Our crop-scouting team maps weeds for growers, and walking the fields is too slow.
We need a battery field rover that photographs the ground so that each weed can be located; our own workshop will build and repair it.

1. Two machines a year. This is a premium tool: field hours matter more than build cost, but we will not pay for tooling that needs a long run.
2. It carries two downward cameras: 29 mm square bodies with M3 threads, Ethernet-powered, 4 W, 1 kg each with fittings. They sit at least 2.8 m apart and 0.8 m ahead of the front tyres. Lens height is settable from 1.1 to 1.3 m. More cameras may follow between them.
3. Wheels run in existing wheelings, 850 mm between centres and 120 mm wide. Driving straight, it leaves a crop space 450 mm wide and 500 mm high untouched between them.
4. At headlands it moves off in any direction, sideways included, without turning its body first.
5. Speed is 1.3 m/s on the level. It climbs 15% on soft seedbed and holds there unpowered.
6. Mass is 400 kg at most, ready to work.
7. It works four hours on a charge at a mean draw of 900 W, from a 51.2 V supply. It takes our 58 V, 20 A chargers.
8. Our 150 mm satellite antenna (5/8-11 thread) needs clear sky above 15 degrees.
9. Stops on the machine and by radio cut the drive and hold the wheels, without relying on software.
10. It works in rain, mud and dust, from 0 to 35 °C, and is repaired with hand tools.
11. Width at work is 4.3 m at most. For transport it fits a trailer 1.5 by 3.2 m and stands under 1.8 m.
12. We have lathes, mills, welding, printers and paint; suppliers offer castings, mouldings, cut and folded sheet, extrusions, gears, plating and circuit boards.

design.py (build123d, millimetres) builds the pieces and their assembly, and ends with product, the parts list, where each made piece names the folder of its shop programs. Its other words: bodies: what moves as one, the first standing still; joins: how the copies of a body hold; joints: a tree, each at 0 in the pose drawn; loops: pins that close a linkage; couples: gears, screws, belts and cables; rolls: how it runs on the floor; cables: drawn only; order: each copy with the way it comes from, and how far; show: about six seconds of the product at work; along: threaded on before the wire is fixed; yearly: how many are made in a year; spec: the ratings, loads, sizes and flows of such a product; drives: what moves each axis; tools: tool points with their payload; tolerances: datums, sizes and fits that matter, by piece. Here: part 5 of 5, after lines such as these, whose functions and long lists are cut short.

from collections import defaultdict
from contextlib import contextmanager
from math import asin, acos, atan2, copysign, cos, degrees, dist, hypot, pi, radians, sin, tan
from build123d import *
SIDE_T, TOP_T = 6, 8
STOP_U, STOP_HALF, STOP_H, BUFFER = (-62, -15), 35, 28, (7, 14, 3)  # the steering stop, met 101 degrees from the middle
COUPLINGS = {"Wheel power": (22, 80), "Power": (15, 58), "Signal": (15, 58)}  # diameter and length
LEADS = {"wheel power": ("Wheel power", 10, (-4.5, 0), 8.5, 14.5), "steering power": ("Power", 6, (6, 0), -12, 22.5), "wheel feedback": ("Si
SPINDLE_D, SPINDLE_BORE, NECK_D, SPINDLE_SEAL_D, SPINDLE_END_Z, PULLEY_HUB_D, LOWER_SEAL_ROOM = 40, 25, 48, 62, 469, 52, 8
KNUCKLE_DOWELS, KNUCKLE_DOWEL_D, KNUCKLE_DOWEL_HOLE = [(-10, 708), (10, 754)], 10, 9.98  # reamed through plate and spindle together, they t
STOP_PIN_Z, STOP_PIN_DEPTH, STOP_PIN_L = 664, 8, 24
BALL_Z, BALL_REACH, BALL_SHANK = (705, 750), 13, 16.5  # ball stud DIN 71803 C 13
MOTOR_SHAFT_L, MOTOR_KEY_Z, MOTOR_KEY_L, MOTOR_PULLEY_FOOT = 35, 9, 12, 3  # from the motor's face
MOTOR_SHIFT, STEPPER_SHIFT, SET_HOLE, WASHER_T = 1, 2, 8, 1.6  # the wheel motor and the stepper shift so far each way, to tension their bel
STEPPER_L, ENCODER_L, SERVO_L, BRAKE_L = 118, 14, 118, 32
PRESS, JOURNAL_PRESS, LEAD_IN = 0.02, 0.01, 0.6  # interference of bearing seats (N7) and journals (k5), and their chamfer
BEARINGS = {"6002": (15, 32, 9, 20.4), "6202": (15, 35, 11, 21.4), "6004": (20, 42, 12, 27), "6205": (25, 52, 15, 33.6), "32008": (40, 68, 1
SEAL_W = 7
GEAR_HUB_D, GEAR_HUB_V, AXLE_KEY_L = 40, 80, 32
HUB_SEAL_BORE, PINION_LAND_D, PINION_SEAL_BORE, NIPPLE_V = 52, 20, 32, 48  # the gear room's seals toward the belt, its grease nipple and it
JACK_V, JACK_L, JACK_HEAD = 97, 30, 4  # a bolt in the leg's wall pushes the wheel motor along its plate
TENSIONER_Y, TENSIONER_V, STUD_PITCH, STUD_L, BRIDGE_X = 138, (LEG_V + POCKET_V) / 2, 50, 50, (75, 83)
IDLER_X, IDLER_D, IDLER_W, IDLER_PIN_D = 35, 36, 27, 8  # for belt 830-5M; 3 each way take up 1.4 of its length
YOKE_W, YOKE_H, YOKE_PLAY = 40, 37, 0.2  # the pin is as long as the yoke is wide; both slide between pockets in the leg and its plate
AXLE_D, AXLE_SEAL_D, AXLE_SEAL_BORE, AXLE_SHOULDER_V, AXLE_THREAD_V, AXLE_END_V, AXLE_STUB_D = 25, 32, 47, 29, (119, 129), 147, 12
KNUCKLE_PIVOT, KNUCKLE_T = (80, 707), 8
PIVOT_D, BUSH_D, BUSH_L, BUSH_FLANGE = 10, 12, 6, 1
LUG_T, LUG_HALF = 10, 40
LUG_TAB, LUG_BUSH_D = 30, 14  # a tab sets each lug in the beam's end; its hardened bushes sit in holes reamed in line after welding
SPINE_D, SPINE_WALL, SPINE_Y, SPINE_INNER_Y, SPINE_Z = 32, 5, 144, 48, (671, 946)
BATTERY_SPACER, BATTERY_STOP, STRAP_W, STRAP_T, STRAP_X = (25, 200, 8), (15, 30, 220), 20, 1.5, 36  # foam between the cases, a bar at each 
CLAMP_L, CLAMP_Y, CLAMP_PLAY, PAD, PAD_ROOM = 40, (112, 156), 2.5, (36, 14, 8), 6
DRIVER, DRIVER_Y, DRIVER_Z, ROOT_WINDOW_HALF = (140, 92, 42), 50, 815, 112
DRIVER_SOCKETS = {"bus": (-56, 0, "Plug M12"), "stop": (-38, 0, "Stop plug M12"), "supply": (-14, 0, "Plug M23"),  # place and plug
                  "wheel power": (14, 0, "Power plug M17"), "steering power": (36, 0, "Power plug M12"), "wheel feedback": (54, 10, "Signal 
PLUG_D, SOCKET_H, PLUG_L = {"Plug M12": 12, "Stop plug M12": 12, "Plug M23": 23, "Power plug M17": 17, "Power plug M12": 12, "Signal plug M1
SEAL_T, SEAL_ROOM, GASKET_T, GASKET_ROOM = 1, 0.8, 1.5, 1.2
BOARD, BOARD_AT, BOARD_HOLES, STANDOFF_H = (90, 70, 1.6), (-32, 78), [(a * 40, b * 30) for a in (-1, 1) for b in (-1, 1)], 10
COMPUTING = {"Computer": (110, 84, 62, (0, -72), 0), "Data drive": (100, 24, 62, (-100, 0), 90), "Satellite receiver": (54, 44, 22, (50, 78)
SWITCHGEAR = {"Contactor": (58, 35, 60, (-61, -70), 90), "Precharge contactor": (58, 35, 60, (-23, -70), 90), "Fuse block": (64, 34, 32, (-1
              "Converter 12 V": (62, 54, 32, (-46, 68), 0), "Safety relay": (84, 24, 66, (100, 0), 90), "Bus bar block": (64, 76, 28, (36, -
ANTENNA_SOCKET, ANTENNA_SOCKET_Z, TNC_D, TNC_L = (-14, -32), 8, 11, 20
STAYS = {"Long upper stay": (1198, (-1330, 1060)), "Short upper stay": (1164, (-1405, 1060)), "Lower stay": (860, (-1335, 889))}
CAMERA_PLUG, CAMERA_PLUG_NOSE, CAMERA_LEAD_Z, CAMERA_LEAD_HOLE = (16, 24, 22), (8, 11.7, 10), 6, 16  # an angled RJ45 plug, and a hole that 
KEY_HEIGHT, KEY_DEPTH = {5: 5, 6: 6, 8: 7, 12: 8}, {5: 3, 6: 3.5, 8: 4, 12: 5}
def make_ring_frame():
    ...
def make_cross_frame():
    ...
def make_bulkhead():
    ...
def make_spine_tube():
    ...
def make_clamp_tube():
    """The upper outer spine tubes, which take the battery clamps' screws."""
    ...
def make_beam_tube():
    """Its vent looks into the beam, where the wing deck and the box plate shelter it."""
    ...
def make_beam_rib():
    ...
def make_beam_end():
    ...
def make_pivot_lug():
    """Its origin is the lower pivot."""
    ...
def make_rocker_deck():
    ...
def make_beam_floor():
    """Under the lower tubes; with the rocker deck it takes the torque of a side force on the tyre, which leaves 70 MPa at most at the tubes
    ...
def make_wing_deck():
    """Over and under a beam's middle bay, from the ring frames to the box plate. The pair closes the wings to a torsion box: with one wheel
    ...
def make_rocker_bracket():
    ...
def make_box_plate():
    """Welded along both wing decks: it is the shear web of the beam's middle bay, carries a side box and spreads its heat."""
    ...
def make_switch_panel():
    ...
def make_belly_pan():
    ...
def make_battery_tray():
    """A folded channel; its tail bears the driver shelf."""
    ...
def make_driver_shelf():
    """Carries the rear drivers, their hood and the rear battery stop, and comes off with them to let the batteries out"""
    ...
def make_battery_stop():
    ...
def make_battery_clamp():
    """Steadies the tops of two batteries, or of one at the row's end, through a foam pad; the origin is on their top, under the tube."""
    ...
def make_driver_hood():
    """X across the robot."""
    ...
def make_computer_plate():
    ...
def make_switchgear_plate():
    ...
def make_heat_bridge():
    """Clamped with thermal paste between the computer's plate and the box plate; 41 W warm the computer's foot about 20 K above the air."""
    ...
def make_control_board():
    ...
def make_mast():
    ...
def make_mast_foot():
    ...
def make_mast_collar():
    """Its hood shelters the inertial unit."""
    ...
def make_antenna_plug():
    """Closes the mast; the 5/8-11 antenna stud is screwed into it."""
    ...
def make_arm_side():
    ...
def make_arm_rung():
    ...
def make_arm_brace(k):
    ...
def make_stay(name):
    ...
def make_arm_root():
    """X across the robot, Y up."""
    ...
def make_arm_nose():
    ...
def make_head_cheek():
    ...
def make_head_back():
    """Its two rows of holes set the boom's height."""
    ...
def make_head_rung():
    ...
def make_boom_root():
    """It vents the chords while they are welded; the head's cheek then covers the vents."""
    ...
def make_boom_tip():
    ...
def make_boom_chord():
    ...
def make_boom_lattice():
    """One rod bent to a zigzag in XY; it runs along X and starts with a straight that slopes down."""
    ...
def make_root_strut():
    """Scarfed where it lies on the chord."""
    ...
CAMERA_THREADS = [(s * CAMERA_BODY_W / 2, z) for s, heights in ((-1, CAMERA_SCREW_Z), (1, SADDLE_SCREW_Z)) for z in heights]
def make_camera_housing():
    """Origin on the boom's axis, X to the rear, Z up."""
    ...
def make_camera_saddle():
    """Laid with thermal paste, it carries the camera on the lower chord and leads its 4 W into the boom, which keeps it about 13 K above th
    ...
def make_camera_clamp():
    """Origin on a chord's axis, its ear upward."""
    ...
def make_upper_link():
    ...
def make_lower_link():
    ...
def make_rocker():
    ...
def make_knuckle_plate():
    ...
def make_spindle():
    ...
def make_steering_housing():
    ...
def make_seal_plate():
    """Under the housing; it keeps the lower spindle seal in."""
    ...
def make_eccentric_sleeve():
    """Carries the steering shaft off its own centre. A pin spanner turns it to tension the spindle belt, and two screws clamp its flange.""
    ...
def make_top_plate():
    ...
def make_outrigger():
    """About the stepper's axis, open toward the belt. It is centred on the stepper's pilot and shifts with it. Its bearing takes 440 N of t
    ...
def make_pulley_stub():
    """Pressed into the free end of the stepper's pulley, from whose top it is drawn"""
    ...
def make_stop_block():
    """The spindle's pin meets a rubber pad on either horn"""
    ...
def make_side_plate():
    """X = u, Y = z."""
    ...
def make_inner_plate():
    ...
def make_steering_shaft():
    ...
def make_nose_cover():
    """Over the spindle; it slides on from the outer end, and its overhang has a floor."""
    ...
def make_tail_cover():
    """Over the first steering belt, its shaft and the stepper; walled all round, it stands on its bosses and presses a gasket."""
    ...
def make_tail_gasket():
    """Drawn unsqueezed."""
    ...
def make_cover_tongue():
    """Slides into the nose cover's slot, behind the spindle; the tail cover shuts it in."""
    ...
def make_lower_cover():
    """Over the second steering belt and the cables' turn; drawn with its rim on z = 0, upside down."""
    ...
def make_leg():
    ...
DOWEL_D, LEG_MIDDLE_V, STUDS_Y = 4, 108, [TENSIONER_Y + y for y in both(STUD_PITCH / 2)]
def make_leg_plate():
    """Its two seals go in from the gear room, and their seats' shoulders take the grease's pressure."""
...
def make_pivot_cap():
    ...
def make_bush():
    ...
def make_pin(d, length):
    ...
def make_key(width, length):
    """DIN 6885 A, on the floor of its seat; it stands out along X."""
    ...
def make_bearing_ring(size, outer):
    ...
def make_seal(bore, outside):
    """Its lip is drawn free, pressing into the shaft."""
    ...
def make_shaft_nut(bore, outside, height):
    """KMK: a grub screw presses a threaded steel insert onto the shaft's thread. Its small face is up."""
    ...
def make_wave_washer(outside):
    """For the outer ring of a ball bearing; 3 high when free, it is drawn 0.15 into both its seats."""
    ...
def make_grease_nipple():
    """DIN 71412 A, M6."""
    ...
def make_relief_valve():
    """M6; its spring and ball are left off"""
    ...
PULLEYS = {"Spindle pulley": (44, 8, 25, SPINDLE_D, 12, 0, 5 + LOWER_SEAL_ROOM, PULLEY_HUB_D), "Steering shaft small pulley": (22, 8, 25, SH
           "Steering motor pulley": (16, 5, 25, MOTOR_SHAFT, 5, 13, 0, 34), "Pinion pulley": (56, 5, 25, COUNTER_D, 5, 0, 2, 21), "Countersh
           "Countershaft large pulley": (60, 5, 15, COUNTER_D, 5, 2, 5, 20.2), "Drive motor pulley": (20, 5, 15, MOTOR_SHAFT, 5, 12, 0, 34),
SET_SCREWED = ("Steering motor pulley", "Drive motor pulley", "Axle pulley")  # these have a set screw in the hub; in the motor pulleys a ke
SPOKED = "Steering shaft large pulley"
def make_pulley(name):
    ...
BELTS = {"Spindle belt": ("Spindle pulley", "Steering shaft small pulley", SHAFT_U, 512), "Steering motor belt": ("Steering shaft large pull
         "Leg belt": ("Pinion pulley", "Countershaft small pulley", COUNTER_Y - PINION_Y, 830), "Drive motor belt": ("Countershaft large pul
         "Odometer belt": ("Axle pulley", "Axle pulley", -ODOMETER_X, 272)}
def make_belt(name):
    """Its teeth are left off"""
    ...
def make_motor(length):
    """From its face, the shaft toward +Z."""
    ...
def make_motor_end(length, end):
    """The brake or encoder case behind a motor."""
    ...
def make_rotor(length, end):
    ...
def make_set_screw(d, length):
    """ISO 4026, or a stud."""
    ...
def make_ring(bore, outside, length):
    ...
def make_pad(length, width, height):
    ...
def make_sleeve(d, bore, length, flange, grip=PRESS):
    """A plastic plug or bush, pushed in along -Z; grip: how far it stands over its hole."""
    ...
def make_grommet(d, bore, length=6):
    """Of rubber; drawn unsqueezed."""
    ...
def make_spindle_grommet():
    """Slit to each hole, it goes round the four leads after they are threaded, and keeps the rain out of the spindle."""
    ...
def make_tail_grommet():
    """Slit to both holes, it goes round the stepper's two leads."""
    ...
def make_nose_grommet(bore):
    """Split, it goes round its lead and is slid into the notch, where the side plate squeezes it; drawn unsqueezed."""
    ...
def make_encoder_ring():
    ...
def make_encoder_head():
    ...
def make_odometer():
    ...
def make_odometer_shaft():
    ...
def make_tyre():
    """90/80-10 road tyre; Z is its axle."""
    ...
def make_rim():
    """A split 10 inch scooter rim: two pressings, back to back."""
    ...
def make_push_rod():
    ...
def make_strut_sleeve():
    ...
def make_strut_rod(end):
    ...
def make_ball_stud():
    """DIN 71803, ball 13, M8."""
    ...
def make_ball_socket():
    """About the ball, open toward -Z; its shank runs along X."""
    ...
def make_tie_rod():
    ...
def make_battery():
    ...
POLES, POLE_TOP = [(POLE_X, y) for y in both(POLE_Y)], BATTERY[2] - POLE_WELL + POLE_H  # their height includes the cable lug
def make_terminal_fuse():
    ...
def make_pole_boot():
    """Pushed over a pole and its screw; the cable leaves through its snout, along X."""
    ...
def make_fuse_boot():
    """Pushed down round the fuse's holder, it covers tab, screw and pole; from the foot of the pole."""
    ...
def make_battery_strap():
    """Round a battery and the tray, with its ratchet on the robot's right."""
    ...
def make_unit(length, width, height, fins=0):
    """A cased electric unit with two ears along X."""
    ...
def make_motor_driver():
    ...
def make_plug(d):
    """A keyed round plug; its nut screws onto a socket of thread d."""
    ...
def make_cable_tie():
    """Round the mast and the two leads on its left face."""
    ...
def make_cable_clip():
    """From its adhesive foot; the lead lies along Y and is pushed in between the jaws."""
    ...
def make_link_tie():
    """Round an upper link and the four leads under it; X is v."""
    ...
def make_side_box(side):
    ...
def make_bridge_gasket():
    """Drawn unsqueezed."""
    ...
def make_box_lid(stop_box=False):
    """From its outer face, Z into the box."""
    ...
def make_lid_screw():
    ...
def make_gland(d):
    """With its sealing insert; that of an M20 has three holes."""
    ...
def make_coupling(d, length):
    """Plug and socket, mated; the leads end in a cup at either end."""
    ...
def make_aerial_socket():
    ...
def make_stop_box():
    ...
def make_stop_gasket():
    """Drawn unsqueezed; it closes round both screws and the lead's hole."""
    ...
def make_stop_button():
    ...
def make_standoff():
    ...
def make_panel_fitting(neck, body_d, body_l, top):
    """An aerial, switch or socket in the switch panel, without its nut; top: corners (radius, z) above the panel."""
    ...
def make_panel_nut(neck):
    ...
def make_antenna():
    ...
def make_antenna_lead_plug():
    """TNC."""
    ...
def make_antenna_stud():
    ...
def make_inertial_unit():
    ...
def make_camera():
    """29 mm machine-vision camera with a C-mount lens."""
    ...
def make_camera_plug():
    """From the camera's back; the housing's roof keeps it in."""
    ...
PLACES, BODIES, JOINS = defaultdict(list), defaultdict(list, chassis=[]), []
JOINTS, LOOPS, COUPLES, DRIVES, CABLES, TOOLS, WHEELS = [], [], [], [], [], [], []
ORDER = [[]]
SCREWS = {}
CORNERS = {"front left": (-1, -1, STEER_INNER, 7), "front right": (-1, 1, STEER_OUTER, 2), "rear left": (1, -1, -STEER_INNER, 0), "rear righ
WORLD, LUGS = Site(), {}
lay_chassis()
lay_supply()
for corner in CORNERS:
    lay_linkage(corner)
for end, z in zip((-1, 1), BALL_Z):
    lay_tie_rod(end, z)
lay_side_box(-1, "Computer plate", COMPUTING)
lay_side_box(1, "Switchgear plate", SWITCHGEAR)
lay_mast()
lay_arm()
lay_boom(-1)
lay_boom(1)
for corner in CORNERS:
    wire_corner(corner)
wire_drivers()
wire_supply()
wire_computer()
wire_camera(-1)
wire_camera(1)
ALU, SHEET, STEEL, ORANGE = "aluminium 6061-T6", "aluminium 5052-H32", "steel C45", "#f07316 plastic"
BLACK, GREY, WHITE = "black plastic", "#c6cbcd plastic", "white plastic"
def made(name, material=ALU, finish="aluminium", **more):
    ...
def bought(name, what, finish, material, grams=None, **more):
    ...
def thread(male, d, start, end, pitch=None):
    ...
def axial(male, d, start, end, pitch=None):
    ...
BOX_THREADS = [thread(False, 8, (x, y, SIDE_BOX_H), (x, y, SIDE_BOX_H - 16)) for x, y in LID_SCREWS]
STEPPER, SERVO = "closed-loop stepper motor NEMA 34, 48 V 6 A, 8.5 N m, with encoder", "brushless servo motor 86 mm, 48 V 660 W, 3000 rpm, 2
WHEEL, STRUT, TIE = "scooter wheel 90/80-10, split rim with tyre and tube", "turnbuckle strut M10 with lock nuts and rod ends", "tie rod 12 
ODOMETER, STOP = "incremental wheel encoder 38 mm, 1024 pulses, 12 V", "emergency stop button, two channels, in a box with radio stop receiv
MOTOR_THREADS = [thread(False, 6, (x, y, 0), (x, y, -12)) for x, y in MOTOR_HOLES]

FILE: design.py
UNITS = {"Computer": ("computer, GPU module in a finned aluminium case, cooled through its foot, 12 V 30 W", "aluminium", 700), "Data drive": ("solid-state drive 8 TB in a removable bay, 12 V 8 W", BLACK, 300),
         "Satellite receiver": ("RTK satellite receiver with radio modem, 12 V 3 W", "aluminium", 120), "Contactor": ("sealed DC contactor 100 A with mirror contact, coil 24 V 3 W", BLACK, 250),
         "Precharge contactor": ("sealed DC contactor 100 A with mirror contact, coil 24 V 3 W, with on-delay and precharge resistor", BLACK, 300), "Stop terminals": ("terminal strip 6 A, four poles of five ways", "yellow plastic", 60),
         "Fuse block": ("fuse block 58 V with negative stud, fuses 80 A, 25 A and 5 A", BLACK, 120), "Converter 24 V": ("DC-DC converter 48 V to 24 V, 120 W", "aluminium", 300), "Converter 12 V": ("DC-DC converter 48 V to 12 V, 120 W", "aluminium", 300),
         "Safety relay": ("two-channel safety relay 24 V 2 W, four safety contacts 6 A and a signal contact", "yellow plastic", 200), "Bus bar block": ("two-pole fused distribution block 100 A, six ways", BLACK, 350)}
LIP_SEALS = {"Lower spindle seal": (PULLEY_HUB_D, BEARINGS["32008"][1]), "Gear hub seal": (GEAR_HUB_D, HUB_SEAL_BORE), "Pinion seal": (PINION_LAND_D, PINION_SEAL_BORE)}
PIECES = {}
for entry in [
    *[made(name) for name in ("Ring frame", "Cross frame", "Bulkhead", "Spine tube", "Clamp tube", "Beam tube", "Beam rib", "Beam end", "Pivot lug", "Rocker deck", "Beam floor", "Wing deck", "Rocker bracket", "Box plate", "Switch panel", "Battery stop",
                              "Antenna plug", "Arm side", "Arm rung", "Arm root", "Arm nose", *STAYS, *[f"Arm brace {k}" for k in "ABCDEF"], "Head cheek", "Head back", "Head rung",
                              "Boom root", "Boom tip", "Boom chord", "Root strut", "Rocker", "Steering housing", "Seal plate", "Top plate", "Outrigger", "Stop block", "Eccentric sleeve", "Driver shelf", "Computer plate", "Switchgear plate", "Heat bridge",
                              "Leg", "Gear case", "Case end", "Case spacer", "Bearing cap", "Axle cover", "Odometer case", "Pinion cover", "Tensioner yoke", "Camera saddle")],
    *[made(name, "aluminium 7075-T6") for name in ("Upper link", "Lower link")],  # their forks bear 95 MPa at 500 N sideways on the tyre, 119 at the drive's peak of 625 N, and 190 at a knock of 1000 N
    *[made(name, "structural steel S355", "zinc steel") for name in ("Knuckle plate", "Side plate", "Inner plate", "Leg plate", "Motor plate", "Case plate")],
    made("Battery tray", SHEET), made("Belly pan", SHEET), made("Boom lattice", "aluminium 6061-T4"), made("Mast", "aluminium 6063-T6", "white paint"), made("Driver hood", "PETG", WHITE), made("Control board", "FR4", "green"),
    *[made(name, "PETG", ORANGE) for name in ("Battery clamp", "Mast foot", "Mast collar", "Camera housing", "Camera clamp", "Nose cover", "Tail cover", "Cover tongue", "Lower cover", "Belt guard", "Leg cap")],
    *[made(name, STEEL, "zinc steel") for name in ("Spindle", "Axle")], *[made(name, STEEL, "steel") for name in ("Steering shaft", "Pulley stub", "Countershaft", "Axle spacer")],
    *[made(name, "alloy steel 42CrMo4", "steel") for name in ("Axle gear", "Pinion shaft")], made("Spider", "structural steel S355", "black paint"),
    *[{name: {"bought": size, "finish": "zinc steel"}} for name, (*_, size) in SCREWS.items()],
    {"Lock nut M8": {"bought": "ISO7040 M8"}, "Lock nut M4": {"bought": "ISO10511 M4"}, "Nut M6": {"bought": "ISO4032 M6", "finish": "zinc steel"}, "Washer M6": {"bought": "ISO7089 M6", "finish": "zinc steel"}},
    {"Set screw": {"bought": "ISO4026 M6x8"}, "Dowel": {"bought": "ISO2338 4x28"}, "Idler pin": {"bought": f"ISO2338 {IDLER_PIN_D}x{YOKE_W}"}},
    *[{name: {"bought": size, "finish": "zinc steel"}} for name, size in (("Set screw M6x8, nylon patch", "ISO4026 M6x8"), ("Set screw M8x10, nylon patch", "ISO4026 M8x10"), ("Tensioner stud", f"ROD M6x{STUD_L}"), ("Jack bolt", f"ISO4017 M6x{JACK_L}"))],
    bought("Stop pin", f"hardened and ground parallel pin 10 h8 x {STOP_PIN_L}", "steel", "bearing steel 100Cr6"), bought("Idler", f"smooth idler roller {IDLER_D} x {IDLER_W} with sealed ball bearings, bore 8", "steel", "bearing steel 100Cr6", 140),
    bought("Knuckle dowel", "hardened dowel pin ISO 8734 10 m6 x 16", "steel", "bearing steel 100Cr6"), bought("Lug bush", "hardened steel bush DIN 1498, 10 x 14 x 10, zinc flake", "zinc steel", "alloy steel 42CrMo4"),
    *[bought(f"Wave washer {d}", f"wave spring washer for a ball bearing of {d}, 3 high when free", "steel", "spring steel", flexible=True) for d in (32, 35)],
    bought("Large washer M6", "large washer ISO 7093, 6.4 x 18 x 1.6", "zinc steel", "steel"), bought("Grease nipple", "grease nipple DIN 71412 A M6", "zinc steel", "steel", **axial(True, 6, 0, -5.5)),
    bought("Relief valve", "grease pressure relief fitting M6, opens at 0.3 bar", "zinc steel", "steel", **axial(True, 6, 0, -5)),
    *[{f"Bearing {size} {ring}": {"bought": f"BEARING {size}"}} for size in BEARINGS if size != "32008" for ring in ("inner", "outer")],  # all sealed on both sides (2RS)
    *[bought(f"Bearing 32008 {ring}", "tapered roller bearing 32008, 40 x 68 x 19", "steel", "bearing steel 100Cr6", 135) for ring in ("inner", "outer")],
    *[bought(f"Pivot bolt 10x{n}", f"shoulder screw ISO 7379 10 x {n}, M8, class 12.9, zinc flake", "zinc steel", "alloy steel 42CrMo4", **axial(True, 8, -n, -n - 13)) for n in (30, 50, 80, 90)],
    *[bought(f"Key {w}x{n}", f"parallel key DIN 6885 A {w} x {KEY_HEIGHT[w]} x {n}", "steel", STEEL) for w, n in ((5, MOTOR_KEY_L), (5, 16), (6, 18), (8, AXLE_KEY_L), (12, 25))],
    *[bought(name, f"timing pulley {teeth} teeth, {'GT2' if pitch == 2 else f'HTD {pitch}M'}, {width} wide, bore {bore:.0f}" + " with keyway" * bool(key) + ", four spokes" * (name == SPOKED), "steel" if pitch > 2 else "aluminium", STEEL if pitch > 2 else ALU,
             **({"threads": [thread(False, 6, (hub / 2, 0, below / 2), (bore / 2, 0, below / 2))]} if name in SET_SCREWED else {})) for name, (teeth, pitch, width, bore, key, below, _, hub) in PULLEYS.items()],
    *[bought(name, f"high-power toothed belt {length}-{'GT2' if PULLEYS[first][1] == 2 else f'{PULLEYS[first][1]}M'}-{PULLEYS[first][2]}", "black rubber", "rubber CR") for name, (first, _, _, length) in BELTS.items()],
    bought("Pivot bush", "flanged plain bearing 10 x 12 x 7, steel-backed PTFE", "zinc steel", "steel"), bought("Pivot cap", "ribbed push-on bolt cap for a 16 mm head", BLACK, "HDPE"),
    bought("End washer", "large washer ISO 7093, 8.4 x 24 x 2", "zinc steel", "steel"),
    bought("Tube plug", "ribbed tube plug for a 22 mm bore", "grey plastic", "HDPE"), bought("Cable bush", "ribbed cable bush 10 x 7", BLACK, "PA6"), bought("Spindle bush", "slit cable bush 25 x 23", BLACK, "PA6"),
    bought("Wheel power coupling", "keyed in-line plug and socket M17, crimp contacts, 3 poles 26 A and 2 poles 3 A, IP67", "nickel", "zinc", 110),
    bought("Power coupling", "keyed in-line plug and socket M12, L-coded, 5 poles, 16 A, IP67", "nickel", "zinc", 45), bought("Signal coupling", "keyed in-line plug and socket M12, 12 poles, 1.5 A, IP67, with two-hole seal", "nickel", "zinc", 40),
    *[bought(name, what, "black rubber", "rubber EPDM") for name, what in (
        ("Spindle grommet", "slit sealing grommet 25, for leads of 10, 6, 5 and 5"), ("Tail grommet", "slit sealing grommet 18, for leads of 6 and 4"),
        ("Power nose grommet", "split square cable grommet 22, for a lead of 10"), ("Signal nose grommet", "split square cable grommet 22, for a lead of 5"), ("Encoder grommet", "slit sealing grommet 8, for a lead of 3"), ("Camera grommet", "slit sealing grommet 16, for a lead of 5"),
        ("Blind grommet 8", "blind grommet 8"), ("Blind grommet 16", "blind grommet 16"), ("Pole boot", "insulating boot for an M8 battery pole"), ("Fuse boot", "insulating boot for a terminal fuse"))],
    bought("Tail gasket", "self-adhesive closed-cell foam sealing strip 3 x 2, laid as a ring", "black rubber", "foam"), bought("Bridge gasket", "closed-cell foam sealing strip 8 x 1.5, laid as a ring", "black rubber", "foam"),
    bought("Battery spacer", "self-adhesive foam strip 25 x 200 x 8", "black rubber", "foam"), bought("Battery strap", "endless ratchet strap 20 mm, polyester webbing, 2.5 kN", "black rubber", "fabric", 130),
    bought("Camera plug", "angled RJ45 plug, moulded on its lead", BLACK, "PVC", 10),
    bought("Bonded seal", "bonded sealing washer M6, steel with NBR lip, 6.7 x 11 x 1", "zinc steel", "steel"), bought("Battery pad", "self-adhesive foam pad 36 x 14 x 8", "black rubber", "foam"),
    bought("Terminal fuse", "terminal fuse 100 A 58 V in its holder, for an M8 pole", BLACK, "PA6", 60),
    bought("Gland seal", "flat sealing washer M16, 16 x 20 x 1", "black rubber", "rubber NBR"), bought("Socket seal", "flat sealing washer for an SMA socket, 6.4 x 11 x 1", "black rubber", "rubber NBR"),
    bought("Large gland seal", "flat sealing washer M20, 20 x 24 x 1", "black rubber", "rubber NBR"), bought("Large gland nut", "gland lock nut M20 x 1.5", BLACK, "PA6", **axial(False, 20, 0, 4, 1.5)),
    bought("Three-hole gland", "cable gland M20 x 1.5, IP68, with a sealing insert for three cables of 4 to 4.5", BLACK, "PA6", **axial(True, 20, 0, -8, 1.5)),
    bought("Gland nut", "gland lock nut M16 x 1.5", BLACK, "PA6", **axial(False, 16, 0, 4, 1.5)), bought("Socket nut", "SMA panel nut", "brass", "brass C360", **axial(False, 6.35, 0, 4, 0.706)),
    bought("Spindle seal", "rotary lip seal 48 x 62 x 7", "black rubber", "rubber NBR"), bought("Axle seal", "double-lip rotary seal 32 x 47 x 7", "black rubber", "rubber NBR"),
    *[bought(name, f"rotary lip seal {d} x {bore} x {SEAL_W}", "black rubber", "rubber NBR") for name, (d, bore) in LIP_SEALS.items()],
    bought("Spindle nut", "lock nut KMK 8, M40 x 1.5, with locking insert and grub screw", "steel", STEEL, **axial(False, 40, 0, 11, 1.5)),
    bought("Axle nut", "lock nut KMK 5, M25 x 1.5, with locking insert and grub screw", "steel", STEEL, **axial(False, 25, 0, 9, 1.5)),
    bought("Steering motor", STEPPER, "black paint", "steel", 3600, threads=MOTOR_THREADS), bought("Steering motor encoder", STEPPER, "aluminium", "aluminium", 200), bought("Steering rotor", STEPPER, "steel", "steel", 1300),
    bought("Drive motor", SERVO, "black paint", "steel", 2900, threads=MOTOR_THREADS), bought("Drive motor brake", SERVO, "aluminium", "aluminium", 800), bought("Drive rotor", SERVO, "steel", "steel", 1200),
    bought("Steering encoder ring", "magnetic ring for an absolute encoder, bore 48", "blackened steel", "steel", 50), bought("Steering encoder", "absolute magnetic encoder read head, 14 bit, CAN, 12 V", BLACK, "PBT-GF30", 20),
    bought("Steering buffer", "self-adhesive rubber pad 7 x 14 x 3", "black rubber", "rubber NBR"),
    bought("Wheel encoder", ODOMETER, "aluminium", "aluminium", 90), bought("Wheel encoder shaft", ODOMETER, "steel", "steel", 30),
    bought("Tyre", WHEEL, "black rubber", "rubber NR", 3100), bought("Rim", WHEEL, "#b9bec6 paint", "steel DC01", 2100),
    bought("Push rod", "link rod M10 with two rod ends and spacers", "#cfc7a8 paint", "steel", 290), bought("Strut sleeve", STRUT, "#cfc7a8 paint", "steel", 170), *[bought(f"{end} strut rod", STRUT, "zinc steel", "steel", 100) for end in ("Front", "Rear")],
    bought("Tie rod", TIE, "stainless steel", "stainless steel 304", 650), bought("Ball socket", TIE, "blackened steel", "steel", 80), bought("Ball stud", TIE, "zinc steel", "steel", 20, **axial(True, 8, 0, -BALL_SHANK)),
    bought("Battery", "LiFePO4 battery 12.8 V 80 Ah with BMS protection and thermistor, sunk poles", BLACK, "ABS", 11000, threads=[thread(False, 8, (*q, POLE_TOP), (*q, POLE_TOP - 15)) for q in POLES]),
    bought("Motor driver", "two-channel motor driver 48 V, 25 A brushless and 8 A stepper, safe torque off, brake output from an outside 24 V supply, CAN, IP65", "aluminium", "aluminium", 900,
           threads=[thread(True, PLUG_D[plug], (x, y, DRIVER[2]), (x, y, DRIVER[2] + SOCKET_H), 1) for x, y, plug in DRIVER_SOCKETS.values()]),
    *[bought(name, f"keyed round plug M{PLUG_D[name]} x 1, IP67, {poles}", finish, "zinc", grams, **axial(False, PLUG_D[name], 0, SOCKET_H, 1)) for name, poles, finish, grams in (
        ("Plug M12", "A-coded, 4 poles, 4 A", BLACK, 20), ("Stop plug M12", "B-coded, 4 poles, 4 A", BLACK, 20), ("Plug M23", "6 poles, 30 A, with two-hole seal", "nickel", 80), ("Power plug M17", "crimp contacts, 3 poles 26 A and 2 poles 3 A", "nickel", 55),
        ("Power plug M12", "L-coded, 5 poles, 16 A", "nickel", 25), ("Signal plug M12", "12 poles, 1.5 A", "nickel", 20))],
    bought("Cable tie", "cable tie 4 x 200", BLACK, "PA6", flexible=True), bought("Link tie", "cable tie 4 x 300", BLACK, "PA6", flexible=True),
    bought("Cable clip", "self-adhesive cable clip 9 x 12 x 6, for a lead of 3", BLACK, "PA6"),
    bought("Aerial socket", "SMA bulkhead socket with cap", "brass", "brass C360", **axial(True, 6.35, 0, -8, 0.706)),
    *[bought(name, what, finish, "aluminium" if finish == "aluminium" else "PC", grams) for name, (what, finish, grams) in UNITS.items()],
    bought("Computer box", "enclosure base 264 x 264 x 92, IP66, drilled for ten glands and cut out for the heat bridge", GREY, "PC", threads=BOX_THREADS),
    bought("Switchgear box", "enclosure base 264 x 264 x 92, IP66, drilled for eight glands", GREY, "PC", threads=BOX_THREADS),
    bought("Computer lid", "enclosure lid 264 x 264 with gasket", GREY, "PC"),
    bought("Switchgear lid", "enclosure lid 264 x 264 with gasket, drilled", GREY, "PC"), bought("Stop box gasket", "flat base gasket of the stop box, 1.5 thick", "black rubber", "rubber EPDM"),
    bought("Lid screw", "captive enclosure lid screw M8", GREY, "PA6", **axial(True, 8, -14, -28)), bought("Cable gland", "cable gland M16 x 1.5, IP68, with a sealing insert for its one cable", BLACK, "PA6", **axial(True, 16, 0, -8, 1.5)),
    bought("Stop box", STOP, "yellow plastic", "PC", 300), bought("Emergency stop button", STOP, "red plastic", "PC", 40),
    bought("Standoff", "hexagon standoff M3 x 10, male and female", "brass", "brass C360", threads=[thread(True, 3, (0, 0, 0), (0, 0, -4.5)), thread(False, 3, (0, 0, STANDOFF_H), (0, 0, STANDOFF_H - 7))]),
    bought("Radio aerial", "whip aerial 868 MHz, panel mount M8", BLACK, "TPU", 25, **axial(True, 8, 0, -14, 0.75)), bought("Aerial nut", "panel nut M8 x 0.75", "brass", "brass C360", **axial(False, 8, 0, 4, 0.75)),
    bought("Isolator", "battery isolator switch 100 A 60 V with key, M22", BLACK, "PA6", 120, **axial(True, 22, 0, -30, 1)), bought("Charge socket", "charging socket 58 V 20 A with cap, M22", BLACK, "PA6", 70, **axial(True, 22, 0, -30, 1)),
    bought("Panel nut", "panel nut M22 x 1", BLACK, "PA6", **axial(False, 22, 0, 4, 1)),
    bought("Antenna", "survey GNSS antenna 150 mm, 5/8-11 mount", WHITE, "ASA", 400,
           threads=[thread(False, 15.875, (0, 0, 0), (0, 0, 18), 2.309), thread(True, TNC_D, (*ANTENNA_SOCKET, ANTENNA_SOCKET_Z), (*ANTENNA_SOCKET, ANTENNA_SOCKET_Z - SOCKET_H), 0.907)]),
    bought("Antenna lead plug", "TNC plug with boot, crimped on its lead", BLACK, "brass C360", 15, **axial(False, TNC_D, 0, SOCKET_H, 0.907)),
    bought("Antenna stud", "adapter stud M8 to 5/8-11", "stainless steel", "stainless steel 304", threads=[thread(True, 8, (0, 0, 0), (0, 0, -14)), thread(True, 15.875, (0, 0, 0), (0, 0, 15), 2.309)]),
    bought("Inertial unit", "potted inertial sensor with compass, 12 V, CAN", BLACK, "PC", 15),
    bought("Camera", "machine-vision camera 12 MP, Ethernet powered 4 W, with C-mount lens", "black paint", "aluminium", 220, threads=[thread(False, 3, (x, 0, z), (x - copysign(8, x), 0, z)) for x, z in CAMERA_THREADS]),
]:
    PIECES.update(entry)


def placed(name, piece):
    return [place * piece for place in PLACES[name]]


if __name__ == "__main__":
    assembly = Compound(children=[
        *placed("Ring frame", make_ring_frame()),  # Ring frame
        *placed("Spine tube", make_spine_tube()),  # Spine tube
        *placed("Clamp tube", make_clamp_tube()),  # Clamp tube
        *placed("Cross frame", make_cross_frame()),  # Cross frame
        *placed("Bulkhead", make_bulkhead()),  # Bulkhead
        *placed("Beam tube", make_beam_tube()),  # Beam tube
        *placed("Beam rib", make_beam_rib()),  # Beam rib
        *placed("Beam end", make_beam_end()),  # Beam end
        *placed("Pivot lug", make_pivot_lug()),  # Pivot lug
        *placed("Rocker deck", make_rocker_deck()),  # Rocker deck
        *placed("Beam floor", make_beam_floor()),  # Beam floor
        *placed("Wing deck", make_wing_deck()),  # Wing deck
        *placed("Rocker bracket", make_rocker_bracket()),  # Rocker bracket
        *placed("Box plate", make_box_plate()),  # Box plate
        *placed("Battery stop", make_battery_stop()),  # Battery stop
        *placed("Battery tray", make_battery_tray()),  # Battery tray
        *placed("Belly pan", make_belly_pan()),  # Belly pan
        *placed("Switch panel", make_switch_panel()),  # Switch panel
        *placed("Battery clamp", make_battery_clamp()),  # Battery clamp
        *placed("Driver shelf", make_driver_shelf()),  # Driver shelf
        *placed("Driver hood", make_driver_hood()),  # Driver hood
        *placed("Lower link", make_lower_link()),  # Lower link
        *placed("Upper link", make_upper_link()),  # Upper link
        *placed("Steering housing", make_steering_housing()),  # Steering housing
        *placed("Seal plate", make_seal_plate()),  # Seal plate
        *placed("Eccentric sleeve", make_eccentric_sleeve()),  # Eccentric sleeve
        *placed("Steering shaft", make_steering_shaft()),  # Steering shaft
        *placed("Top plate", make_top_plate()),  # Top plate
        *placed("Outrigger", make_outrigger()),  # Outrigger
        *placed("Pulley stub", make_pulley_stub()),  # Pulley stub
        *placed("Stop block", make_stop_block()),  # Stop block
        *placed("Spindle", make_spindle()),  # Spindle
        *placed("Nose cover", make_nose_cover()),  # Nose cover
        *placed("Cover tongue", make_cover_tongue()),  # Cover tongue
        *placed("Tail cover", make_tail_cover()),  # Tail cover
        *placed("Lower cover", make_lower_cover()),  # Lower cover
        *placed("Side plate", make_side_plate()),  # Side plate
        *placed("Inner plate", make_inner_plate()),  # Inner plate
        *placed("Leg", make_leg()),  # Leg
        *placed("Pinion shaft", make_pinion_shaft()),  # Pinion shaft
        *placed("Leg plate", make_leg_plate()),  # Leg plate
        *placed("Countershaft", make_countershaft()),  # Countershaft
        *placed("Gear case", make_gear_case()),  # Gear case
        *placed("Axle", make_axle()),  # Axle
        *placed("Axle gear", make_axle_gear()),  # Axle gear
        *placed("Axle spacer", make_axle_spacer()),  # Axle spacer
        *placed("Odometer case", make_odometer_case()),  # Odometer case
        *placed("Axle cover", make_axle_cover()),  # Axle cover
        *placed("Pinion cover", make_pinion_cover()),  # Pinion cover
        *placed("Leg cap", make_leg_cap()),  # Leg cap
        *placed("Tensioner yoke", make_tensioner_yoke()),  # Tensioner yoke
        *placed("Motor plate", make_motor_plate()),  # Motor plate
        *placed("Case end", make_case_end()),  # Case end
        *placed("Belt guard", make_belt_guard()),  # Belt guard
        *placed("Case spacer", make_case_spacer()),  # Case spacer
        *placed("Case plate", make_case_plate()),  # Case plate
        *placed("Bearing cap", make_bearing_cap()),  # Bearing cap
        *placed("Spider", make_spider()),  # Spider
        *placed("Knuckle plate", make_knuckle_plate()),  # Knuckle plate
        *placed("Rocker", make_rocker()),  # Rocker
        *placed("Computer plate", make_computer_plate()),  # Computer plate
        *placed("Heat bridge", make_heat_bridge()),  # Heat bridge
        *placed("Control board", make_control_board()),  # Control board
        *placed("Switchgear plate", make_switchgear_plate()),  # Switchgear plate
        *placed("Mast foot", make_mast_foot()),  # Mast foot
        *placed("Mast", make_mast()),  # Mast
        *placed("Mast collar", make_mast_collar()),  # Mast collar
        *placed("Antenna plug", make_antenna_plug()),  # Antenna plug

        *placed("Arm side", make_arm_side()),  # Arm side
        *placed("Arm rung", make_arm_rung()),  # Arm rung
        *placed("Arm brace A", make_arm_brace(0)),  # Arm brace A
        *placed("Arm brace B", make_arm_brace(1)),  # Arm brace B
        *placed("Arm brace C", make_arm_brace(2)),  # Arm brace C
        *placed("Arm brace D", make_arm_brace(3)),  # Arm brace D
        *placed("Arm brace E", make_arm_brace(4)),  # Arm brace E
        *placed("Arm brace F", make_arm_brace(5)),  # Arm brace F
        *placed("Arm root", make_arm_root()),  # Arm root
        *placed("Arm nose", make_arm_nose()),  # Arm nose
        *placed("Long upper stay", make_stay("Long upper stay")),  # Long upper stay
        *placed("Short upper stay", make_stay("Short upper stay")),  # Short upper stay
        *placed("Lower stay", make_stay("Lower stay")),  # Lower stay
        *placed("Head cheek", make_head_cheek()),  # Head cheek
        *placed("Head rung", make_head_rung()),  # Head rung
        *placed("Head back", make_head_back()),  # Head back
        *placed("Boom root", make_boom_root()),  # Boom root
        *placed("Boom chord", make_boom_chord()),  # Boom chord
        *placed("Boom lattice", make_boom_lattice()),  # Boom lattice
        *placed("Boom tip", make_boom_tip()),  # Boom tip
        *placed("Root strut", make_root_strut()),  # Root strut
        *placed("Camera housing", make_camera_housing()),  # Camera housing
        *placed("Camera saddle", make_camera_saddle()),  # Camera saddle
        *placed("Camera clamp", make_camera_clamp()),  # Camera clamp
        *placed("Tube plug", make_sleeve(SPINE_D - 2 * SPINE_WALL, 0, 12, SPINE_D)),  # Tube plug
        *placed("Radio aerial", make_panel_fitting(8, 12, 10, [(6, 14), (4.5, 16), (4, 76)])),  # Radio aerial
        *placed("Aerial nut", make_panel_nut(8)),  # Aerial nut
        *placed("Isolator", make_panel_fitting(22, 30, 26, [(15, 8), (6, 10), (6, 26), (10, 28), (10, 46)])),  # Isolator
        *placed("Panel nut", make_panel_nut(22)),  # Panel nut
        *placed("Charge socket", make_panel_fitting(22, 28, 26, [(14, 6), (11, 8), (11, 40), (8, 52)])),  # Charge socket
        *placed("Battery", make_battery()),  # Battery
        *placed("Battery pad", make_pad(*PAD)),  # Battery pad
        *placed("Tapping screw 4.8x45", make_screw("TAPPING", 4.8, 45)),  # Tapping screw 4.8x45
        *placed("Battery spacer", make_pad(*BATTERY_SPACER)),  # Battery spacer
        *placed("Battery strap", make_battery_strap()),  # Battery strap
        *placed("Terminal fuse", make_terminal_fuse()),  # Terminal fuse
        *placed("Pole boot", make_pole_boot()),  # Pole boot
        *placed("Fuse boot", make_fuse_boot()),  # Fuse boot
        *placed("Button screw M8x12, nylon patch", make_screw("ISO7380", 8, 12)),  # Button screw M8x12, nylon patch
        *placed("Button screw M8x16, nylon patch", make_screw("ISO7380", 8, 16)),  # Button screw M8x16, nylon patch
        *placed("Motor driver", make_motor_driver()),  # Motor driver
        *placed("Cap screw M4x10, nylon patch", make_screw("ISO4762", 4, 10)),  # Cap screw M4x10, nylon patch
        *placed("Plug M12", make_plug(12)),  # Plug M12
        *placed("Stop plug M12", make_plug(12)),  # Stop plug M12
        *placed("Plug M23", make_plug(23)),  # Plug M23
        *placed("Power plug M17", make_plug(17)),  # Power plug M17
        *placed("Power plug M12", make_plug(12)),  # Power plug M12
        *placed("Signal plug M12", make_plug(12)),  # Signal plug M12
        *placed("Cap screw M5x10, nylon patch", make_screw("ISO4762", 5, 10)),  # Cap screw M5x10, nylon patch
        *placed("Pivot bush", make_bush()),  # Pivot bush
        *placed("Lug bush", make_ring(PIVOT_D, LUG_BUSH_D + 2 * PRESS, LUG_T)),  # Lug bush
        *placed("Pivot bolt 10x80", make_pivot_bolt(80)),  # Pivot bolt 10x80
        *placed("Pivot bolt 10x90", make_pivot_bolt(90)),  # Pivot bolt 10x90
        *placed("Lock nut M8", make_nut(8, 13, 6.8, 2.4)),  # Lock nut M8
        *placed("Pivot cap", make_pivot_cap()),  # Pivot cap
        *placed("Bearing 32008 outer", make_bearing_ring("32008", outer=True)),  # Bearing 32008 outer
        *placed("Bearing 32008 inner", make_bearing_ring("32008", outer=False)),  # Bearing 32008 inner
        *placed("Bearing 6004 outer", make_bearing_ring("6004", outer=True)),  # Bearing 6004 outer
        *placed("Bearing 6004 inner", make_bearing_ring("6004", outer=False)),  # Bearing 6004 inner
        *placed("Countersunk screw M6x20, nylon patch", make_screw("ISO10642", 6, 20)),  # Countersunk screw M6x20, nylon patch
        *placed("Spindle seal", make_seal(NECK_D, SPINDLE_SEAL_D)),  # Spindle seal
        *placed("Lower spindle seal", make_seal(*LIP_SEALS["Lower spindle seal"])),  # Lower spindle seal
        *placed("Gear hub seal", make_seal(*LIP_SEALS["Gear hub seal"])),  # Gear hub seal
        *placed("Pinion seal", make_seal(*LIP_SEALS["Pinion seal"])),  # Pinion seal
        *placed("Encoder grommet", make_grommet(8, 3)),  # Encoder grommet
        *placed("Blind grommet 8", make_grommet(8, 0)),  # Blind grommet 8
        *placed("Steering buffer", make_pad(*BUFFER)),  # Steering buffer
        *placed("Cap screw M6x45, nylon patch", make_screw("ISO4762", 6, 45)),  # Cap screw M6x45, nylon patch
        *placed("Steering encoder", make_encoder_head()),  # Steering encoder
        *placed("Cap screw M3x16", make_screw("ISO4762", 3, 16)),  # Cap screw M3x16
        *placed("Stop pin", make_pin(10 - 0.02, STOP_PIN_L)),  # Stop pin
        *placed("Knuckle dowel", make_pin(KNUCKLE_DOWEL_D + JOURNAL_PRESS, 2 * KNUCKLE_T)),  # Knuckle dowel
        *placed("Steering encoder ring", make_encoder_ring()),  # Steering encoder ring
        *placed("Key 12x25", make_key(12, 25)),  # Key 12x25
        *placed("Spindle pulley", make_pulley("Spindle pulley")),  # Spindle pulley
        *placed("Spindle nut", make_shaft_nut(SPINDLE_D, 58, 11)),  # Spindle nut
        *placed("Spindle bush", make_sleeve(SPINDLE_BORE, SPINDLE_BORE - 2, 6, SPINDLE_BORE + 4)),  # Spindle bush
        *placed("Spindle grommet", make_spindle_grommet()),  # Spindle grommet
        *placed("Tail grommet", make_tail_grommet()),  # Tail grommet
        *placed("Power nose grommet", make_nose_grommet(LEADS["wheel power"][1])),  # Power nose grommet
        *placed("Signal nose grommet", make_nose_grommet(LEADS["wheel feedback"][1])),  # Signal nose grommet
        *placed("Key 6x18", make_key(6, 18)),  # Key 6x18
        *placed("Steering shaft small pulley", make_pulley("Steering shaft small pulley")),  # Steering shaft small pulley
        *placed("Steering shaft large pulley", make_pulley("Steering shaft large pulley")),  # Steering shaft large pulley
        *placed("End washer", make_ring(8.4, 24, 2)),  # End washer
        *placed("Steering motor", make_motor(STEPPER_L)),  # Steering motor
        *placed("Steering motor encoder", make_motor_end(STEPPER_L, ENCODER_L)),  # Steering motor encoder
        *placed("Steering rotor", make_rotor(STEPPER_L, ENCODER_L)),  # Steering rotor
        *placed("Steering motor pulley", make_pulley("Steering motor pulley")),  # Steering motor pulley
        *placed("Set screw", make_set_screw(6, 8)),  # Set screw
        *placed("Set screw M6x8, nylon patch", make_set_screw(6, 8)),  # Set screw M6x8, nylon patch
        *placed("Set screw M8x10, nylon patch", make_set_screw(8, 10)),  # Set screw M8x10, nylon patch
        *placed("Key 5x12", make_key(5, MOTOR_KEY_L)),  # Key 5x12
        *placed("Button screw M4x10, nylon patch", make_screw("ISO7380", 4, 10)),  # Button screw M4x10, nylon patch
        *placed("Cap screw M6x30, nylon patch", make_screw("ISO4762", 6, 30)),  # Cap screw M6x30, nylon patch
        *placed("Washer M6", make_ring(6.4, 12, WASHER_T)),  # Washer M6
        *placed("Button screw M6x16, nylon patch", make_screw("ISO7380", 6, 16)),  # Button screw M6x16, nylon patch
        *placed("Spindle belt", make_belt("Spindle belt")),  # Spindle belt
        *placed("Steering motor belt", make_belt("Steering motor belt")),  # Steering motor belt
        *placed("Cap screw M4x12, nylon patch", make_screw("ISO4762", 4, 12)),  # Cap screw M4x12, nylon patch
        *placed("Tail gasket", make_tail_gasket()),  # Tail gasket
        *placed("Wheel power coupling", make_coupling(*COUPLINGS["Wheel power"])),  # Wheel power coupling
        *placed("Power coupling", make_coupling(*COUPLINGS["Power"])),  # Power coupling
        *placed("Signal coupling", make_coupling(*COUPLINGS["Signal"])),  # Signal coupling
        *placed("Cap screw M5x16, nylon patch", make_screw("ISO4762", 5, 16)),  # Cap screw M5x16, nylon patch
        *placed("Cable bush", make_sleeve(10, 7, SIDE_T, 13)),  # Cable bush
        *placed("Bearing 6205 outer", make_bearing_ring("6205", outer=True)),  # Bearing 6205 outer
        *placed("Bearing 6205 inner", make_bearing_ring("6205", outer=False)),  # Bearing 6205 inner
        *placed("Bearing 6202 outer", make_bearing_ring("6202", outer=True)),  # Bearing 6202 outer
        *placed("Bearing 6202 inner", make_bearing_ring("6202", outer=False)),  # Bearing 6202 inner
        *placed("Key 5x16", make_key(5, 16)),  # Key 5x16
        *placed("Pinion pulley", make_pulley("Pinion pulley")),  # Pinion pulley
        *placed("Dowel", make_pin(DOWEL_D, 28)),  # Dowel
        *placed("Bearing 6002 outer", make_bearing_ring("6002", outer=True)),  # Bearing 6002 outer
        *placed("Bearing 6002 inner", make_bearing_ring("6002", outer=False)),  # Bearing 6002 inner
        *placed("Countershaft small pulley", make_pulley("Countershaft small pulley")),  # Countershaft small pulley
        *placed("Leg belt", make_belt("Leg belt")),  # Leg belt
        *placed("Large washer M6", make_ring(6.4, 18, WASHER_T)),  # Large washer M6
        *placed("Button screw M6x12, nylon patch", make_screw("ISO7380", 6, 12)),  # Button screw M6x12, nylon patch
        *placed("Grease nipple", make_grease_nipple()),  # Grease nipple
        *placed("Relief valve", make_relief_valve()),  # Relief valve
        *placed("Wave washer 35", make_wave_washer(34.5)),  # Wave washer 35
        *placed("Wave washer 32", make_wave_washer(31.5)),  # Wave washer 32
        *placed("Axle seal", make_seal(AXLE_SEAL_D, AXLE_SEAL_BORE)),  # Axle seal
        *placed("Key 8x32", make_key(8, 32)),  # Key 8x32
        *placed("Cap screw M6x35, nylon patch", make_screw("ISO4762", 6, 35)),  # Cap screw M6x35, nylon patch
        *placed("Axle nut", make_shaft_nut(AXLE_D, 38, 9)),  # Axle nut
        *placed("Axle pulley", make_pulley("Axle pulley")),  # Axle pulley
        *placed("Wheel encoder", make_odometer()),  # Wheel encoder
        *placed("Wheel encoder shaft", make_odometer_shaft()),  # Wheel encoder shaft
        *placed("Cap screw M4x8, nylon patch", make_screw("ISO4762", 4, 8)),  # Cap screw M4x8, nylon patch
        *placed("Odometer belt", make_belt("Odometer belt")),  # Odometer belt
        *placed("Button screw M5x12, nylon patch", make_screw("ISO7380", 5, 12)),  # Button screw M5x12, nylon patch
        *placed("Tensioner stud", make_set_screw(6, STUD_L)),  # Tensioner stud
        *placed("Nut M6", make_nut(6, 10, 5.2)),  # Nut M6
        *placed("Idler", make_ring(IDLER_PIN_D + 0.04, IDLER_D, IDLER_W)),  # Idler
        *placed("Idler pin", make_pin(IDLER_PIN_D, YOKE_W)),  # Idler pin
        *placed("Jack bolt", make_jack_bolt()),  # Jack bolt
        *placed("Cap screw M8x70, nylon patch", make_screw("ISO4762", 8, 70)),  # Cap screw M8x70, nylon patch
        *placed("Countershaft large pulley", make_pulley("Countershaft large pulley")),  # Countershaft large pulley
        *placed("Drive motor", make_motor(SERVO_L)),  # Drive motor
        *placed("Drive motor brake", make_motor_end(SERVO_L, BRAKE_L)),  # Drive motor brake
        *placed("Drive rotor", make_rotor(SERVO_L, BRAKE_L)),  # Drive rotor
        *placed("Drive motor pulley", make_pulley("Drive motor pulley")),  # Drive motor pulley
        *placed("Drive motor belt", make_belt("Drive motor belt")),  # Drive motor belt
        *placed("Cap screw M8x100, nylon patch", make_screw("ISO4762", 8, 100)),  # Cap screw M8x100, nylon patch
        *placed("Cap screw M6x20, nylon patch", make_screw("ISO4762", 6, 20)),  # Cap screw M6x20, nylon patch
        *placed("Button screw M5x45, nylon patch", make_screw("ISO7380", 5, 45)),  # Button screw M5x45, nylon patch
        *placed("Button screw M6x55, nylon patch", make_screw("ISO7380", 6, 55)),  # Button screw M6x55, nylon patch
        *placed("Button screw M5x16, nylon patch", make_screw("ISO7380", 5, 16)),  # Button screw M5x16, nylon patch
        *placed("Cap screw M6x16, nylon patch", make_screw("ISO4762", 6, 16)),  # Cap screw M6x16, nylon patch
        *placed("Rim", make_rim()),  # Rim
        *placed("Tyre", make_tyre()),  # Tyre
        *placed("Pivot bolt 10x50", make_pivot_bolt(50)),  # Pivot bolt 10x50
        *placed("Push rod", make_push_rod()),  # Push rod
        *placed("Pivot bolt 10x30", make_pivot_bolt(30)),  # Pivot bolt 10x30
        *placed("Strut sleeve", make_strut_sleeve()),  # Strut sleeve
        *placed("Front strut rod", make_strut_rod("front")),  # Front strut rod
        *placed("Rear strut rod", make_strut_rod("rear")),  # Rear strut rod
        *placed("Ball stud", make_ball_stud()),  # Ball stud
        *placed("Tie rod", make_tie_rod()),  # Tie rod
        *placed("Ball socket", make_ball_socket()),  # Ball socket
        *placed("Computer box", make_side_box(-1)),  # Computer box
        *placed("Gland seal", make_ring(16, 20, SEAL_T)),  # Gland seal
        *placed("Cable gland", make_gland(16)),  # Cable gland
        *placed("Gland nut", make_panel_nut(16)),  # Gland nut
        *placed("Large gland seal", make_ring(20, 24, SEAL_T)),  # Large gland seal
        *placed("Three-hole gland", make_gland(20)),  # Three-hole gland
        *placed("Large gland nut", make_panel_nut(20)),  # Large gland nut
        *placed("Socket seal", make_ring(6.4, 11, SEAL_T)),  # Socket seal
        *placed("Aerial socket", make_aerial_socket()),  # Aerial socket
        *placed("Socket nut", make_panel_nut(6.35)),  # Socket nut
        *placed("Bonded seal", make_ring(6.7, 11, SEAL_T)),  # Bonded seal
        *placed("Bridge gasket", make_bridge_gasket()),  # Bridge gasket
        *placed("Button screw M6x20, nylon patch", make_screw("ISO7380", 6, 20)),  # Button screw M6x20, nylon patch
        *placed("Computer", make_unit(*COMPUTING["Computer"][:3], fins=11)),  # Computer
        *placed("Data drive", make_unit(*COMPUTING["Data drive"][:3])),  # Data drive
        *placed("Satellite receiver", make_unit(*COMPUTING["Satellite receiver"][:3])),  # Satellite receiver
        *placed("Standoff", make_standoff()),  # Standoff
        *placed("Cap screw M3x6", make_screw("ISO4762", 3, 6)),  # Cap screw M3x6
        *placed("Computer lid", make_box_lid()),  # Computer lid
        *placed("Lid screw", make_lid_screw()),  # Lid screw
        *placed("Switchgear box", make_side_box(1)),  # Switchgear box
        *placed("Contactor", make_unit(*SWITCHGEAR["Contactor"][:3])),  # Contactor
        *placed("Precharge contactor", make_unit(*SWITCHGEAR["Precharge contactor"][:3])),  # Precharge contactor
        *placed("Stop terminals", make_unit(*SWITCHGEAR["Stop terminals"][:3])),  # Stop terminals
        *placed("Fuse block", make_unit(*SWITCHGEAR["Fuse block"][:3])),  # Fuse block
        *placed("Converter 24 V", make_unit(*SWITCHGEAR["Converter 24 V"][:3], fins=6)),  # Converter 24 V
        *placed("Converter 12 V", make_unit(*SWITCHGEAR["Converter 12 V"][:3], fins=6)),  # Converter 12 V
        *placed("Safety relay", make_unit(*SWITCHGEAR["Safety relay"][:3])),  # Safety relay
        *placed("Bus bar block", make_unit(*SWITCHGEAR["Bus bar block"][:3])),  # Bus bar block
        *placed("Switchgear lid", make_box_lid(stop_box=True)),  # Switchgear lid
        *placed("Stop box gasket", make_stop_gasket()),  # Stop box gasket
        *placed("Stop box", make_stop_box()),  # Stop box
        *placed("Emergency stop button", make_stop_button()),  # Emergency stop button
        *placed("Cap screw M4x14, nylon patch", make_screw("ISO4762", 4, 14)),  # Cap screw M4x14, nylon patch
        *placed("Lock nut M4", make_nut(4, 7, 3.2, 1.8)),  # Lock nut M4
        *placed("Cap screw M5x20, nylon patch", make_screw("ISO4762", 5, 20)),  # Cap screw M5x20, nylon patch
        *placed("Inertial unit", make_inertial_unit()),  # Inertial unit
        *placed("Tapping screw 4.2x13", make_screw("TAPPING", 4.2, 13)),  # Tapping screw 4.2x13
        *placed("Tapping screw 4.2x9.5", make_screw("TAPPING", 4.2, 9.5)),  # Tapping screw 4.2x9.5
        *placed("Antenna stud", make_antenna_stud()),  # Antenna stud
        *placed("Antenna", make_antenna()),  # Antenna
        *placed("Antenna lead plug", make_antenna_lead_plug()),  # Antenna lead plug
        *placed("Cable tie", make_cable_tie()),  # Cable tie
        *placed("Link tie", make_link_tie()),  # Link tie
        *placed("Cable clip", make_cable_clip()),  # Cable clip
        *placed("Cap screw M10x20, nylon patch", make_screw("ISO4762", 10, 20)),  # Cap screw M10x20, nylon patch
        *placed("Cap screw M8x30, nylon patch", make_screw("ISO4762", 8, 30)),  # Cap screw M8x30, nylon patch
        *placed("Camera", make_camera()),  # Camera
        *placed("Camera plug", make_camera_plug()),  # Camera plug
        *placed("Camera grommet", make_grommet(CAMERA_LEAD_HOLE, 5)),  # Camera grommet
        *placed("Blind grommet 16", make_grommet(CAMERA_LEAD_HOLE, 0)),  # Blind grommet 16
        *placed("Tapping screw 3.5x16", make_screw("TAPPING", 3.5, 16)),  # Tapping screw 3.5x16
    ])

STRAIGHT = {f"{tag} steering": -turn for tag, (_, _, turn, _) in CORNERS.items()}
CRAB = {f"{tag} steering": -turn - 90 * end * side for tag, (end, side, turn, _) in CORNERS.items()}  # all four tails outboard
product = {
    "name": "Weed-mapping field rover",
    "yearly": 2,
    "pieces": PIECES, "bodies": dict(BODIES), "joins": JOINS, "joints": JOINTS, "loops": LOOPS, "couples": COUPLES, "drives": DRIVES, "tools": TOOLS, "cables": CABLES, "order": ORDER[0],
    "tolerances": {"together": [["Spindle", "Knuckle plate"]]},
    "rolls": {"along": [-1, 0, 0], "wheels": WHEELS},
    "show": [{"move": STRAIGHT, "seconds": 1}, {"move": {"roll": 1000}, "seconds": 2}, {"move": CRAB, "seconds": 1.5}, {"move": {name: 0 for name in STRAIGHT}, "seconds": 1.5}],
    "spec": {"grams": 400000, "volts": 51.2, "watts": 900, "run_hours": 4, "use": "vehicle, outdoor"},
}
